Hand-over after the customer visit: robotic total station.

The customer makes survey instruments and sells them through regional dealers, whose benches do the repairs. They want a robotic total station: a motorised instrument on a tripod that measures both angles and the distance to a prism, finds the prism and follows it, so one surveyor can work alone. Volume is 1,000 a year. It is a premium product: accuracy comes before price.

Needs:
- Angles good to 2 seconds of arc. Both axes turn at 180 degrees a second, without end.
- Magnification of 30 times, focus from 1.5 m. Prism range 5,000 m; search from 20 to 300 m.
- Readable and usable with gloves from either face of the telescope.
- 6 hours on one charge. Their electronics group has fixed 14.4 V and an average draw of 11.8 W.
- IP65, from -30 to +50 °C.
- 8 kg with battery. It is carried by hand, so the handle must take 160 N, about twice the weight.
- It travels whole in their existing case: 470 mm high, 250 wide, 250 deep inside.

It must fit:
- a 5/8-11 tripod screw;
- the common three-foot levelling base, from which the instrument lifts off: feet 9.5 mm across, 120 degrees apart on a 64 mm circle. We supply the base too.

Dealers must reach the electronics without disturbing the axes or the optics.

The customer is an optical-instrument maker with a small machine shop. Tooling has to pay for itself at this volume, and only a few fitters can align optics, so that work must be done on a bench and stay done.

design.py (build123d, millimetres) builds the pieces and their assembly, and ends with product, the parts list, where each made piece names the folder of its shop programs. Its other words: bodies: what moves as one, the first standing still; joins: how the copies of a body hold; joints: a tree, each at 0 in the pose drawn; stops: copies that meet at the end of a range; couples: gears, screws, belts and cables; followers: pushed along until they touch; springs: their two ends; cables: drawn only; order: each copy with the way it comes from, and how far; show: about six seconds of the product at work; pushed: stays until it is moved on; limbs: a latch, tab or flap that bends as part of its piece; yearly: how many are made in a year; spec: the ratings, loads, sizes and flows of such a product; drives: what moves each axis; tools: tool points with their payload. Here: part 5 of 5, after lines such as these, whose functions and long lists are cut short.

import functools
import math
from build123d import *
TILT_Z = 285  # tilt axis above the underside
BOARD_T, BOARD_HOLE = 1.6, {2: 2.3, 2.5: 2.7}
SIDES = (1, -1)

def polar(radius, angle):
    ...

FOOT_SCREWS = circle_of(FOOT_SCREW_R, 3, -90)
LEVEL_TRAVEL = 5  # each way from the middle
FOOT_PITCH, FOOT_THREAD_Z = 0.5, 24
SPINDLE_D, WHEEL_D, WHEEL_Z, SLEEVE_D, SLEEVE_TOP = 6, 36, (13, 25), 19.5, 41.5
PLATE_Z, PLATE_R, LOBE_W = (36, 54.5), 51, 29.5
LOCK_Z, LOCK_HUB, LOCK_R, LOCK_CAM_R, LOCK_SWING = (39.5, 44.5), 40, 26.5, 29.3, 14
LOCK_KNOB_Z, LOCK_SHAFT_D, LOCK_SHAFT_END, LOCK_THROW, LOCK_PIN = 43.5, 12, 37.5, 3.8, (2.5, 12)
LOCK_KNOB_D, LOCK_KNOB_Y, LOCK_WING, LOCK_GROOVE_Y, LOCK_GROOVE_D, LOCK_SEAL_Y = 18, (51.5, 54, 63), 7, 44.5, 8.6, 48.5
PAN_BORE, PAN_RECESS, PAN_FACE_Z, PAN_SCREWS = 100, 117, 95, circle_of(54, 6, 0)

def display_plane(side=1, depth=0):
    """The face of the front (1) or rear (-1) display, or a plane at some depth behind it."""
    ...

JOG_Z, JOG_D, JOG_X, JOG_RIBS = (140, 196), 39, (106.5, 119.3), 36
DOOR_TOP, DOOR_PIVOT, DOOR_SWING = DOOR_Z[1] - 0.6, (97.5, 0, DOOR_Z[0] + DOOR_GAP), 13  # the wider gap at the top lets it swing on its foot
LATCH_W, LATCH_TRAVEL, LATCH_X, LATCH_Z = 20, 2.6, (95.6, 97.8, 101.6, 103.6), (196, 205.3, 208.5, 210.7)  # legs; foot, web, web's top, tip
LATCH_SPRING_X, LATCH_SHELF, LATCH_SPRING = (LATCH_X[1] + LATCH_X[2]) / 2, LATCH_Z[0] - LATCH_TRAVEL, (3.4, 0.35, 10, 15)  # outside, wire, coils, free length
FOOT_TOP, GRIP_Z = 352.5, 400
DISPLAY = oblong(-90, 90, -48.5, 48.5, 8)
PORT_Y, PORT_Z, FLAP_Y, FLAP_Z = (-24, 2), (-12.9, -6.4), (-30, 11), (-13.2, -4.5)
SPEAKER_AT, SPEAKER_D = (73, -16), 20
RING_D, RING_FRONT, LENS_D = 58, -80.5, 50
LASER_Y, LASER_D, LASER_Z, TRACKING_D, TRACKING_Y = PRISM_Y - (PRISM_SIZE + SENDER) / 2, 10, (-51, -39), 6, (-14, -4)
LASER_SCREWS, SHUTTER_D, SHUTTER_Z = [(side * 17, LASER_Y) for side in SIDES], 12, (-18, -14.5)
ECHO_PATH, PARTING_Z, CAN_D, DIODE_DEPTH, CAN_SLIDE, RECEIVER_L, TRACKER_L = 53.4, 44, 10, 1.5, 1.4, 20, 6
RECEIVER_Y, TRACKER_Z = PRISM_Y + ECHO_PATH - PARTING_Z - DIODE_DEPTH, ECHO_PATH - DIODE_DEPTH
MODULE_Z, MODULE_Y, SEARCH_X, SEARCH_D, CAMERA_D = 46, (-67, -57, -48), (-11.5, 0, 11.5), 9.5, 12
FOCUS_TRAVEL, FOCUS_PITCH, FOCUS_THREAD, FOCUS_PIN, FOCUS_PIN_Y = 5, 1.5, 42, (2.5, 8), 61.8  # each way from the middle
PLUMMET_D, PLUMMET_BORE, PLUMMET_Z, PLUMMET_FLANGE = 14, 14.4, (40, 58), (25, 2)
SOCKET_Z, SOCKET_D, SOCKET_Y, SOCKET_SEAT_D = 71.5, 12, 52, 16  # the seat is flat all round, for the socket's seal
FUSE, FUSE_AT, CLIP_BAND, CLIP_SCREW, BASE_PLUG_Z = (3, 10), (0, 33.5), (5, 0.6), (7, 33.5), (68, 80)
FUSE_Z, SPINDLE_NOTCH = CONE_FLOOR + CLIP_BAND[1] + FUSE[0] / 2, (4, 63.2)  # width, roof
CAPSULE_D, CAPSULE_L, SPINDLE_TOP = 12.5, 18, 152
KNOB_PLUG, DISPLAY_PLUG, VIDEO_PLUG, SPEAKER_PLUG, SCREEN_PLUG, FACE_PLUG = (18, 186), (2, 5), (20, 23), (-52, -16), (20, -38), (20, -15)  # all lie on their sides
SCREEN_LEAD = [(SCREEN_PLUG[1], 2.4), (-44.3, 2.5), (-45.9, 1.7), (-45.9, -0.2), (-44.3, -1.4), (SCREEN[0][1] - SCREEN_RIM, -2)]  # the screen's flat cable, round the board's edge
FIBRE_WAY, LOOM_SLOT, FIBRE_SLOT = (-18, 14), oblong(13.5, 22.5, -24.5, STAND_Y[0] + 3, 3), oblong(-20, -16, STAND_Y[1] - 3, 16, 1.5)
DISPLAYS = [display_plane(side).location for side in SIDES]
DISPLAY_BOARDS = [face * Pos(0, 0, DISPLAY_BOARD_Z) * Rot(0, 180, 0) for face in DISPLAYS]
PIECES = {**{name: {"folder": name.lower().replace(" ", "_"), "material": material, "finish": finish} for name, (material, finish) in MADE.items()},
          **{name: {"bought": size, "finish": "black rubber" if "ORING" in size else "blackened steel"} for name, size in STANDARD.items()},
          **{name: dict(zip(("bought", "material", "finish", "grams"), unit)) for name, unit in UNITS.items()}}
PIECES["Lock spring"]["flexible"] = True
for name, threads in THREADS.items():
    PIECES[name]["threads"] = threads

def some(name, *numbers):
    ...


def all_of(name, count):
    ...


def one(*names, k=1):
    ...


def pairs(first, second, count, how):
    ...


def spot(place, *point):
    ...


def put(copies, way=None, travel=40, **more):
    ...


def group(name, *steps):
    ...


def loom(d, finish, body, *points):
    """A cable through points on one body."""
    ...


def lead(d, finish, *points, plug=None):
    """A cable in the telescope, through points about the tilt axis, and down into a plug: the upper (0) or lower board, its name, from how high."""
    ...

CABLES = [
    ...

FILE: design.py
    lead(0.5, "orange plastic", (-4, LASER_Y, SHUTTER_Z[1]), (-5.5, LASER_Y, -11.8), (-16, LASER_Y + 1, -9), (-20, -10, 6), (-19, 9, 22), (*FIBRE_WAY, 32), (-17.5, 20, 40), (-12, 30, PARTING_Z - 1), (-4, 30, PARTING_Z - 1),
         (-2, RECEIVER_Y + RECEIVER_L, PARTING_Z - 1)),  # the reference fibre
    *(lead(1.2, "grey rubber", (-x, MODULE_Y[0] + 13, -MODULE_Z), (-x, -44.5, -MODULE_Z), plug=(1, f"search {k}", 6)) for k, x in enumerate(SEARCH_X)),
    loom(1.6, "blue rubber", "tribrach", (0, SOCKET_Y - 4.5, SOCKET_Z - 3.5), (0, 45, 67), (0, 41.5, FUSE_Z + 1), (0, FUSE_AT[1] + FUSE[1] / 2, FUSE_Z)),
    loom(1.6, "blue rubber", "tribrach", (0, FUSE_AT[1] - FUSE[1] / 2, FUSE_Z), (0, 9, FUSE_Z), (0, 3.5, FUSE_Z + 2.2), (0, 2, BASE_PLUG_Z[0])),
    loom(1.6, "grey rubber", "tribrach", (0, -2, PLUMMET_Z[1]), (0, -2, BASE_PLUG_Z[0])),
    loom(2.4, "blue rubber", "tribrach", (0, 0, BASE_PLUG_Z[1]), (0, 0, SPINDLE_TOP - CAPSULE_L)),
    *(loom(1, "red rubber", "alidade", spot(board, -SPEAKER_AT[0] + 6, SPEAKER_AT[1], 6), spot(board, SPEAKER_PLUG[0] - 7, SPEAKER_PLUG[1], BOARD_T + 2.4), spot(board, *SPEAKER_PLUG, BOARD_T + 2)) for board in DISPLAY_BOARDS),
    *(loom(0.3, "#c9822b plastic", "alidade", *(spot(board, SCREEN_PLUG[0], v, z) for v, z in SCREEN_LEAD)) for board in DISPLAY_BOARDS)]

X, Y, Z = Vector(1, 0, 0), Vector(0, 1, 0), Vector(0, 0, 1)
OUTWARD = [Vector(*at).normalized() for at in FOOT_SCREWS]
NORMALS = [display_plane(side).z_dir for side in SIDES]


def bearing(axis, k):
    return one(f"{axis} outer ring", f"{axis} balls", f"{axis} inner ring", k=k)


def tilt_side(k, way, housing):
    return [put([f"Trunnion seal-{k}"], way, 90), put([f"Trunnion-{k}"], way, 90), put(some("Trunnion screw", 3 * k - 2, 3 * k - 1, 3 * k), way, 90),
            group(housing.lower(), put([f"{housing}-1"]), *[put(["Wave washer-1"], -way)] * (k == 1), put(bearing("Tilt", k), -way), put([f"Shaft seal-{k}"], -way), put([f"Housing seal-{k}"], -way)),
            put([f"@{housing.lower()}"], way, 80),
            put(some("Housing screw", *range(4 * k - 3, 4 * k + 1)), way, 60), put([f"Key-{k}"], path=[[0, 2.2 * way.X, 0], [60 * way.X, 0, 0]])]


def board_steps(k, way, board, holder, modules):
    return [put([f"{board}-1"], way), put(some("Telescope board screw", *range(4 * k - 3, 4 * k + 1)), way),
            group(holder.lower(), put([f"{holder}-1"]), put(one(*modules), -Y)), put([f"@{holder.lower()}"], way), put(some("Holder screw", 2 * k - 1, 2 * k), way)]


def cap_steps(k, way):
    return [put([f"Cap gasket-{k}"], way),
            group(f"cap {k}", put([f"Telescope cap-{k}"]), put([f"Window-{k}"], -Y), group(f"sight {k}", put([f"Sight-{k}"]), put([f"Sight lens-{k}"], Y, 50)), put([f"@sight {k}"], way), put(some("Sight screw", 2 * k - 1, 2 * k), way)),
            put([f"@cap {k}"], way), put(some("Cap screw", *range(4 * k - 3, 4 * k + 1)), way)]


def display_steps(k, way, bezel, board, *more):
    """The face is built and tried on the bench, with the screen's flat cable latched; its leads are plugged in as it goes on."""
    screws = range(6 * k - 5, 6 * k + 1)
    return [group(f"back {k}", put([f"Display back-{k}"]), put([f"Display gasket-{k}"], -way)), put([f"@back {k}"], way),
            put(some("Display screw", *range(4 * k - 3, 4 * k + 1)), way), put([f"Speaker-{k}"], way),
            group(f"face {k}", put([f"{bezel}-1"]), put([f"Rim gasket-{k}"], in_place="poured"), *more, *(put([copy], -way) for copy in (f"Screen gasket-{2 * k - 1}", f"Screen-{k}", f"Screen gasket-{2 * k}", f"Keypad-{k}", board)),
                  put(some("Face screw", *range(4 * k - 3, 4 * k + 1)), -way)), put([f"@face {k}"], way), put(some("Bezel screw", *screws), way), put(some("Screw plug", *screws), way)]


ORDER = [
    put(["Frame-1"]), group("compensator", put(["Compensator-1"]), put(all_of("Compensator spring", 3), Z)), put(["@compensator"], path=[[0, 0, -5], [110, 0, 0]]), put(all_of("Compensator screw", 3), Z, 170),
    put(["Spring stack-1"], Z, 170), put(["Plate vial-1"], Z, 170), put(one("Vial screw", "Capstan screw"), Z, 170),
    group("pan unit", put(["Pan sleeve-1"]), put(["Pan liner-1"], Z), put(all_of("Liner screw", 6), -Z), put(["Cable bush-1"], Z), put(one("Pan stator", "Pan windings"), -Z), put(bearing("Pan", 1), Z, 50),
          group("spindle", put(["Pan spindle-1"]), put(["Pan rotor-1"], Z, 100)), put(["@spindle"], -Z, 100), put(one("Pan spacer", "Outer spacer"), Z, 60), put(bearing("Pan", 2), Z), put(["Liner nut-1"], Z),
          put(["Head plate-1"], Z), put(all_of("Head plate screw", 4), Z), put(["Pan disc hub-1"], Z), put(["Pan code disc-1"], Z), put(["Shaft nut-1"], Z),
          put(["Read head-1"], -Y), put(["Read head-2"], Y), put(all_of("Read head screw", 4), Z), put(one("Slip ring case", "Slip ring hub"), Z), put(all_of("Standoff", 2), Z), put(["Bridge-1"], Z), put(all_of("Bridge screw", 2), Z)),
    put(["@pan unit"], -Z, 90), put(all_of("Sleeve screw", 6), -Z), put(["Base plug-1"], -Z),
    group("cone", put(["Cone-1"]), put(all_of("Locating foot", 3), -Z), put(["Plummet ring-1"], -Z), put(["Plummet-1"], -Z), put(all_of("Plummet screw", 3), -Z), put(["Base socket-1"], Y),
          group("fuse", put(["Fuse clip-1"]), put(["Base fuse-1"], Y)), put(["@fuse"], Z), put(["Clip screw-1"], Z), put(["Pan seal-1"], Z)), put(["@cone"], -Z), put(all_of("Spindle screw", 4), -Z),
    group("telescope", put(["Telescope body-1"]), put(all_of("Prism pin", 3), Z, 60), group("prisms", put(["Beam splitter-1"]), put(["Sending prism-1"], -Y)), put(["@prisms"], Z, 60),
          put(["Shutter-1"], -Z), group("sender", put(["Laser block-1"]), put(["Joining cube-1"], Z), put(["Tracking laser-1"], Y), group("laser", put(["Laser mount-1"]), put(["Distance laser-1"], -Z)), put(["@laser"], -Z),
                                        *(put([f"Aiming screw-{k}"], way, 20) for k, way in enumerate((X, Y, -X, -Y), 1))),
          put(["@sender"], -Z), put(all_of("Laser screw", 2), -Z), put(["Setting ring-1"], -Y),
          group("objective", put(["Objective cell-1"]), *(put(one(name), -Y) for name in ("Rear lens", "Lens spacer", "Objective", "Lens retainer")), put(["Cell seal-1"], Y)), put(["@objective"], -Y),
          put(["Cell set screw-1"], Z), put(["Cell set screw-2"], -Z),
          group("rear tube", put(["Rear tube-1"]), put(["Tube seal-1"], -Y)), put(["@rear tube"], Y), put(all_of("Rear tube screw", 4), Y),
          group("carrier", put(["Lens carrier-1"]), put(["Focusing lens-1"], -Y)), put(["@carrier"], Y, 80), put(["Focus nut-1"], Y), put(["Focus pin-1"], Z), put(one("Plunger", "Plunger pin"), Z),
          group("focus ring", put(["Focus ring-1"]), put(["Collar seal-1"], -Y), put(["Focus seal-1"], Y)), put(["@focus ring"], Y),
          group("reticle", put(["Eyepiece holder-1"]), put(["Reticle-1"], -Y), put(["Erecting prism-1"], -Y), *(put([f"Reticle screw-{k}"], way, 20) for k, way in enumerate((Z, X, -Z, -X), 1))),
          put(["@reticle"], Y), put(["Eyepiece-1"], Y),
          group("receivers", put(["Receiver stand-1"]), put(["Parting cube-1"], -Z), put(["Receiver-1"], Y), put(["Tracking sensor-1"], Z)), put(["@receivers"], Z), put(all_of("Stand screw", 4), Z),
          put(["Receiver board-1"], path=[[0, 0, 2], [0, 16, 0], [0, 0, 40]]), *board_steps(1, Z, "Distance board", "Camera holder", ["Camera"]),
          *board_steps(2, -Z, "Laser board", "Search holder", ["Fan laser", "Guide light", "Search receiver"]), *cap_steps(2, -Z)),
    put(["@telescope"], -Y, 180),
    *tilt_side(1, -X, "Motor housing"), group("rotor", put(["Rotor hub-1"]), put(["Tilt rotor-1"], -X)), put(["@rotor"], -X), put(["Shaft nut-2"], -X), put(one("Tilt stator", "Tilt windings"), -X),
    put(["Stator ring-1"], -X), put(all_of("Stator screw", 4), -X),
    *tilt_side(2, X, "Encoder housing"), group("disc", put(["Tilt disc hub-1"]), put(["Tilt code disc-1"], X)), put(["@disc"], X), put(["Shaft nut-3"], X),
    *(put([f"Read head-{k}"], turn={"at": [0, 0, TILT_Z], "axis": [1, 0, 0], "angle": angle}, path=[[0, 0, -8], [40, 0, 0]]) for k, angle in ((3, 90), (4, -90))), put(some("Read head screw", 5, 6, 7, 8), X),
    put(["Power board-1"], X), put(some("Board screw", 9, 10, 11, 12), X), put(["Trunnion plug-1"], X, 60), put(one("Slip ring case", "Slip ring hub", k=2), X),
    put(some("Standoff", 3, 4), X), put(["Bridge-2"], X), put(some("Bridge screw", 3, 4), X), *cap_steps(1, Z),
    put(["Radio board-1"], -X), put(some("Board screw", 5, 6, 7, 8), -X), put(["Servo board-1"], -X), put(all_of("Board screw", 4), -X), put(["Antenna-1"], Z),
    *(step for k, way in ((1, X), (2, -X)) for step in (put([f"Stylus holder-{k}"], -Z), put(some("Stylus holder screw", 2 * k - 1, 2 * k), -Z), put([f"Holder plug-{k}"], -way),
                                                        group(f"stylus {k}", put([f"Stylus-{k}"]), put([f"Stylus ring-{k}"], -way, 100)), put([f"@stylus {k}"], way, 110))),
    *display_steps(1, NORMALS[0], "Bezel", "Display board-1"),
    *display_steps(2, NORMALS[1], "Port bezel", "@computer", put(["Port flap-1"], X), group("computer", put(["Port board-1"]), put(["Computer-1"], -NORMALS[1]))),
    group("knob cover", put(["Knob cover-1"]), put(["Trigger-1"], X), group("knob board", put(["Knob board-1"]), *(put(one("Jog encoder", "Jog shaft", k=k), -X) for k in (1, 2)), put(["Trigger switch-1"], -X), put(all_of("Jog ring", 2), -X)),
          put(["@knob board"], X, 50), put(all_of("Knob board screw", 3), X), put(all_of("Jog nut", 2), -X), put(all_of("Jog knob", 2), -X)),
    put(["Cover gasket-1"], -X), put(["@knob cover"], -X), put(all_of("Cover screw", 6), -X),
    group("battery cover", put(["Battery cover-1"]), put(["Battery contacts-1"], -X), put(all_of("Catch patch", 3), -X), put(["Door gasket-1"], X), put(["Tether screw-1"], X)),
    put(["Cover gasket-2"], X), put(["@battery cover"], X), put(some("Cover screw", 7, 8, 9, 10) + all_of("Short cover screw", 2), X), put(["Battery-1"], X, 60),
    group("door", put(["Battery door-1"]), group("latch", put(["Latch-1"]), put(["Latch spring-1"], -Z)), put(["@latch"], -X), put(["Latch keeper-1"], -X), put(all_of("Latch screw", 2), -X), put(["Tether screw-2"], -X)),
    put(["@door"], turn={"at": list(DOOR_PIVOT), "axis": [0, 1, 0], "angle": DOOR_SWING}, aside={"Latch-1": [0, 0, -LATCH_TRAVEL]}, path=[[40, 0, 0]]),
    put(["Door tether-1"], in_place="tied"),  # it goes under its two screws while the door is open, and folds as the door shuts
    group("handle", put(["Handle grip-1"]), put(["Handle shell-1"], Z, 90), put(all_of("Grip screw", 2), -Z, 70),
          *(put([f"Thumb screw-{k}"], path=[[0, 0, 17.2], [-side * 22, 0, 0], [0, 60, 0]]) for k, side in ((1, 1), (2, -1))), put(all_of("Thumb ring", 2), -Z)), put(["@handle"], Z),
    group("upper plate", put(["Upper plate-1"]), put(all_of("Foot bush", 3), -Z), put(all_of("Bush collar", 3), -Z), *(put([f"Take-up screw-{k}"], way.cross(Z), 10) for k, way in enumerate(OUTWARD, 1)),
          put(["Circular level-1"], Z), put(["Lock spring-1"], -Z)), put(["@upper plate"], -Z),
    put(["Lock ring-1"], -Z, 30, turn={"at": [0, 0, 0], "axis": [0, 0, 1], "angle": -LOCK_SWING}), put(["Lock keeper-1"], -Z), put(all_of("Keeper screw", 3), -Z),
    group("lock knob", put(["Lock knob-1"]), put(["Lock pin-1"], -Y), put(["Lock knob ring-1"], -Y)), put(["@lock knob"], Y), put(["Knob pin-1"], -Z),

    group("base", put(["Base plate-1"]), put(["Tripod disc-1"], Z), put(all_of("Tripod disc screw", 3), -Z), put(all_of("Ball spring", 3), -Z), put(all_of("Ball cup", 3), -Z), put(all_of("Foot screw", 3), -Z, 60),
          put(all_of("Thrust pad", 3), -Z), put(all_of("Pad screw", 6), -Z), put(all_of("Foot wheel", 3), Z, 50), *(put([f"Wheel set screw-{k + 1}"], polar(1, 120 + 120 * k) + (0,), 16) for k in range(3))), put(["@base"], -Z),
    *(step for k, way in enumerate(OUTWARD, 1) for step in (put([f"Stop clip-{k}"], way, 20), put([f"Dust cap-{k}"], path=[[0, 0, 6], list(way * 30)])))]

# With the lock open, the cone and all above it lift out of the upper plate. The door, the battery, the handle with its thumb screws and the styli come off by hand.
BODIES = {
    "base": ["Base plate-1"],
    **{f"foot screw {k}": one("Foot screw", "Foot wheel", "Wheel set screw", "Stop clip", k=k) for k in (1, 2, 3)},
    "tribrach": [*one("Upper plate", "Circular level", "Lock keeper", "Lock spring", "Knob pin", "Cone", "Plummet", "Base socket", "Pan spindle", "Pan spacer", "Pan rotor", "Pan disc hub", "Pan code disc", "Shaft nut", "Slip ring case",
                      "Pan seal", "Plummet ring", "Base fuse", "Fuse clip", "Clip screw", "Base plug"),
                 *(copy for name, count in (("Foot bush", 3), ("Bush collar", 3), ("Take-up screw", 3), ("Plummet screw", 3), ("Dust cap", 3), ("Keeper screw", 3), ("Locating foot", 3), ("Spindle screw", 4), ("Pan inner ring", 2)) for copy in all_of(name, count))],
    "lock ring": ["Lock ring-1"], "lock knob": one("Lock knob", "Lock pin", "Lock knob ring"),
    "alidade": [*one("Frame", "Pan stator", "Pan windings", "Pan sleeve", "Cable bush", "Head plate", "Compensator", "Plate vial", "Antenna", "Motor housing", "Encoder housing", "Wave washer", "Tilt stator", "Tilt windings",
                     "Servo board", "Power board", "Radio board", "Knob cover", "Battery cover", "Knob board", "Trigger switch", "Trigger", "Battery contacts", "Battery", "Battery door", "Latch spring", "Latch keeper",
                     "Door gasket", "Bezel", "Port bezel", "Display board", "Port board", "Handle grip", "Handle shell", "Outer spacer", "Vial screw", "Capstan screw", "Stator ring", "Door tether", "Port flap",
                     "Spring stack", "Pan liner", "Liner nut", "Computer"), *all_of("Catch patch", 3),
                *(copy for name in ("Pan outer ring", "Pan balls", "Tilt outer ring", "Tilt balls", "Slip ring hub", "Bridge", "Shaft seal", "Cover gasket", "Short cover screw", "Jog encoder", "Jog nut", "Latch screw",
                                    "Display gasket", "Display back", "Speaker", "Screen", "Keypad", "Stylus holder", "Holder plug", "Stylus", "Stylus ring", "Grip screw", "Thumb screw", "Thumb ring", "Jog ring", "Tether screw", "Rim gasket", "Housing seal") for copy in all_of(name, 2)),
                *(copy for name, count in (("Sleeve screw", 6), ("Head plate screw", 4), ("Read head", 4), ("Read head screw", 8), ("Standoff", 4), ("Bridge screw", 4), ("Compensator screw", 3), ("Housing screw", 8),
                                           ("Board screw", 12), ("Cover screw", 10), ("Knob board screw", 3), ("Display screw", 8), ("Bezel screw", 12), ("Screw plug", 12), ("Stylus holder screw", 4),
                                           ("Compensator spring", 3), ("Liner screw", 6), ("Stator screw", 4), ("Screen gasket", 4), ("Face screw", 8)) for copy in all_of(name, count))],
    "telescope": [*one("Telescope body", "Rotor hub", "Tilt rotor", "Tilt disc hub", "Tilt code disc", "Objective cell", "Objective", "Lens retainer", "Beam splitter", "Distance laser", "Receiver", "Rear tube", "Lens spacer", "Rear lens", "Shutter",
                       "Plunger", "Plunger pin", "Cell seal", "Tube seal", "Sending prism", "Eyepiece holder", "Erecting prism", "Reticle", "Eyepiece", "Distance board", "Receiver board", "Laser board", "Camera holder", "Search holder", "Camera", "Fan laser", "Guide light", "Search receiver",
                       "Setting ring", "Laser block", "Joining cube", "Tracking laser", "Laser mount", "Receiver stand", "Parting cube", "Tracking sensor", "Trunnion plug"),
                  "Shaft nut-2", "Shaft nut-3", "Slip ring case-2", *(copy for name in ("Trunnion", "Trunnion seal", "Tilt inner ring", "Key", "Cell set screw", "Cap gasket", "Telescope cap", "Window", "Sight", "Sight lens") for copy in all_of(name, 2)),
                  *(copy for name, count in (("Trunnion screw", 6), ("Rear tube screw", 4), ("Telescope board screw", 8), ("Holder screw", 4), ("Cap screw", 8), ("Sight screw", 4),
                                             ("Prism pin", 3), ("Laser screw", 2), ("Reticle screw", 4), ("Aiming screw", 4), ("Stand screw", 4)) for copy in all_of(name, count))],
    "focus ring": one("Focus ring", "Collar seal", "Focus seal"), "focusing lens": one("Lens carrier", "Focusing lens", "Focus nut", "Focus pin"),
    "pan knob": one("Jog shaft", "Jog knob"), "tilt knob": one("Jog shaft", "Jog knob", k=2), "latch": ["Latch-1"]}

# Screws that bear on plastic have a dry nylon patch in place of thread lock, and take 0.04 N m (M2), 0.07 (M2.5) or 0.14 (M3), which presses their seats with 15 MPa.
# Other screws into metal take thread lock, which also seals the holes that pass through a wall. The eyepiece holder's thread is sealed likewise, and silicone fills the sinks of the
# compensator's screws once they are set. A membrane lies behind the microphone's hole, and grease fills the labyrinth under the frame. None of these is drawn
JOINS = [
    *([copy, "Upper plate-1", "press"] for copy in all_of("Foot bush", 3) + all_of("Dust cap", 3)),
    *([f"{a}-1", f"{b}-1", "glue"] for a, b in (
        ("Circular level", "Upper plate"), ("Pan rotor", "Pan spindle"), ("Pan stator", "Pan sleeve"), ("Pan code disc", "Pan disc hub"), ("Slip ring case", "Pan spindle"), ("Tilt rotor", "Rotor hub"),
        ("Tilt code disc", "Tilt disc hub"), ("Beam splitter", "Telescope body"), ("Shutter", "Telescope body"), ("Focusing lens", "Lens carrier"), ("Erecting prism", "Eyepiece holder"),
        ("Camera", "Camera holder"), ("Fan laser", "Search holder"), ("Guide light", "Search holder"), ("Search receiver", "Search holder"), ("Battery contacts", "Battery cover"),
        ("Joining cube", "Laser block"), ("Tracking laser", "Laser block"), ("Distance laser", "Laser mount"), ("Parting cube", "Receiver stand"), ("Receiver", "Receiver stand"), ("Tracking sensor", "Receiver stand"),
        ("Sending prism", "Beam splitter"), ("Objective", "Objective cell"), ("Door gasket", "Battery cover"), ("Rim gasket", "Bezel"))), ["Rim gasket-2", "Port bezel-1", "glue"],
    *([copy, "Battery cover-1", "glue"] for copy in all_of("Catch patch", 3)), *pairs("Display gasket", "Display back", 2, "glue"),
    *([f"Screen gasket-{k}", f"{seat}-1", "glue"] for k, seat in enumerate(("Bezel", "Display board", "Port bezel", "Port board"), 1)), *([f"Screen-{k}", f"Screen gasket-{2 * k - 1}", "glue"] for k in (1, 2)),
    *([f"Shaft nut-{k}", shaft, "glue"] for k, shaft in enumerate(("Pan spindle-1", "Trunnion-1", "Trunnion-2"), 1)),  # thread lock
    ["Slip ring case-2", "Trunnion-2", "glue"], *pairs("Window", "Telescope cap", 2, "glue"), *pairs("Sight lens", "Sight", 2, "glue"), *pairs("Speaker", "Display back", 2, "glue"),
    ["Knob pin-1", "Upper plate-1", "press"], ["Lock pin-1", "Lock knob-1", "press"], ["Focus pin-1", "Focus nut-1", "press"], ["Focus pin-1", "Lens carrier-1", "press"], ["Cable bush-1", "Pan sleeve-1", "press"], ["Trigger-1", "Knob cover-1", "press"],
    ["Shaft seal-1", "Motor housing-1", "press"], ["Shaft seal-2", "Encoder housing-1", "press"], ["Pan seal-1", "Cone-1", "press"], *([copy, "Focus ring-1", "press"] for copy in one("Collar seal", "Focus seal")),
    *([copy, "Telescope body-1", "press"] for copy in all_of("Prism pin", 3)), *pairs("Jog knob", "Jog shaft", 2, "press"), *([copy, "Handle grip-1", "press"] for copy in all_of("Thumb ring", 2)),
    ["Base fuse-1", "Fuse clip-1", "clamp"], ["Port flap-1", "Port bezel-1", "snap"], *pairs("Holder plug", "Stylus holder", 2, "press"),
    *pairs("Stylus ring", "Stylus holder", 2, "press"),  # only the ring's friction, which a hand overcomes
    *([f"Screw plug-{k}", "Bezel-1" if k < 7 else "Port bezel-1", "press"] for k in range(1, 13)),
    ["Computer-1", "Port board-1", "solder"], *([copy, "Knob board-1", "solder"] for copy in [*all_of("Jog encoder", 2), "Trigger switch-1"])]
FLAP_ROOT = (DISPLAY[0][0], PORT_Y[0] - 1, sum(PORT_Z) / 2)
FOOT_TURNS, FOCUS_TURNS = 360 * LEVEL_TRAVEL / FOOT_PITCH, 360 * FOCUS_TRAVEL / FOCUS_PITCH


def hinge(name, carrier, moves, at, axis, **more):
    return {"name": name, "type": "hinge", "on": carrier, "moves": moves, "at": list(at), "axis": list(axis), **more}


def slide(name, carrier, moves, at, axis, travel):
    return {"name": name, "type": "slide", "on": carrier, "moves": moves, "at": list(at), "axis": list(axis), "range": travel}


product = {
    "name": "Robotic total station",
    "yearly": 1000,
    "pieces": PIECES,
    "bodies": BODIES,
    "joins": JOINS,
    "joints": [
        *(hinge(f"foot screw {k}", "base", f"foot screw {k}", (*at, WHEEL_Z[0]), Z, range=[-FOOT_TURNS, FOOT_TURNS]) for k, at in enumerate(FOOT_SCREWS, 1)),
        slide("level", "base", "tribrach", (0, 0, PLATE_Z[0]), Z, [-LEVEL_TRAVEL, LEVEL_TRAVEL]),
        hinge("lock knob", "tribrach", "lock knob", (0, LOCK_GROOVE_Y, LOCK_KNOB_Z), Y, range=[-180, 0], holds_by=one("Lock knob ring", "Upper plate")),
        hinge("lock ring", "tribrach", "lock ring", (0, 0, LOCK_Z[0]), Z, range=[-LOCK_SWING, 0]),  # as it opens it also sinks from the feet onto its keeper
        hinge("pan", "tribrach", "alidade", (0, 0, PAN_FACE_Z), Z),
        hinge("tilt", "alidade", "telescope", (0, 0, TILT_Z), X),
        hinge("focus ring", "telescope", "focus ring", (0, FOCUS_PIN_Y, TILT_Z), Y, range=[-FOCUS_TURNS, FOCUS_TURNS], holds_by=one("Focus seal", "Rear tube")),
        slide("focus", "telescope", "focusing lens", (0, FOCUS_PIN_Y, TILT_Z), Y, [-FOCUS_TRAVEL, FOCUS_TRAVEL]),
        *(hinge(name, "alidade", name, (-JOG_X[0], 0, z), X) for name, z in zip(("pan knob", "tilt knob"), JOG_Z)),
        slide("latch", "alidade", "latch", (LATCH_SPRING_X, 0, LATCH_Z[1]), Z, [-LATCH_TRAVEL, 0])],
    "limbs": [{"name": "port flap", "of": "Port flap-1", "box": [[FLAP_ROOT[0] - 2, FLAP_ROOT[1], FLAP_Z[0] - 1], [FLAP_ROOT[0] + 4, FLAP_Y[1] + 1, FLAP_Z[1] + 1]],
               "at": spot(DISPLAYS[1], *FLAP_ROOT), "axis": list(NORMALS[1]), "range": [0, 90]}],
    "stops": [{"joint": "level", "at": -LEVEL_TRAVEL, "between": one("Upper plate", "Foot wheel")}, {"joint": "level", "at": LEVEL_TRAVEL, "between": one("Foot bush", "Stop clip")},
              *({"joint": "focus", "at": side * FOCUS_TRAVEL, "between": one("Focus pin", "Rear tube")} for side in SIDES),
              *({"joint": "lock knob", "at": angle, "between": one("Lock pin", "Upper plate")} for angle in (-180, 0)),
              {"joint": "latch", "at": 0, "between": one("Latch", "Latch keeper")}, {"joint": "latch", "at": -LATCH_TRAVEL, "between": one("Latch", "Battery door")}],
    "couples": [{"follows": "level", "drive": "foot screw 1", "ratio": -FOOT_PITCH / 360, "between": one("Foot bush", "Foot screw")},
                *({"follows": f"foot screw {k}", "drive": "level", "ratio": -360 / FOOT_PITCH, "between": one("Foot screw", "Foot bush", k=k)} for k in (2, 3)),
                {"follows": "focus", "drive": "focus ring", "ratio": -FOCUS_PITCH / 360, "between": one("Focus nut", "Focus ring")}],
    "followers": [{"joint": "lock ring", "between": one("Lock ring", "Lock pin"), "pushed": True}],
    "springs": [{"copy": "Latch spring-1", "from": ["alidade", [LATCH_SPRING_X, 0, LATCH_SHELF]], "to": ["latch", [LATCH_SPRING_X, 0, LATCH_Z[1]]]}],
    # Direct drives: 0.8 and 0.4 N m/A at 0.5 A steady and 0.75 A peak
    "drives": [{"joint": "pan", "by": one("Pan stator", "Pan rotor"), "rated": 0.4, "peak": 0.6, "speed": 180, "brake": False},
               {"joint": "tilt", "by": one("Tilt stator", "Tilt rotor"), "rated": 0.2, "peak": 0.3, "speed": 180, "brake": False}],
    "tools": [{"on": "Objective cell-1", "at": [0, RING_FRONT, TILT_Z], "payload_kg": 0}],
    "cables": CABLES,
    "order": ORDER,
    "show": [{"move": {"pan": -50, "tilt": -20, "pan knob": -120, "tilt knob": -60}, "seconds": 1}, {"move": {"focus ring": 200}, "seconds": 0.6}, {"move": {"pan": 35, "tilt": 8, "pan knob": 90, "tilt knob": 30}, "seconds": 1.4},
             {"move": {"pan": 215, "tilt": -188}, "seconds": 1.6}, {"move": {"pan": 0, "tilt": 0, "focus ring": 0, "pan knob": 0, "tilt knob": 0}, "seconds": 1.6}],
    "spec": {"size": [None, None, 420], "grams": 8000, "volts": 14.4, "watts": 11.8, "ip": 65, "run_hours": 6, "mates": [["Tripod disc-1", "5/8-11"]],
             "loads": [{"on": "Handle grip-1", "newtons": 160, "way": [0, 0, 1], "at": [0, 0, GRIP_Z]}]},
}
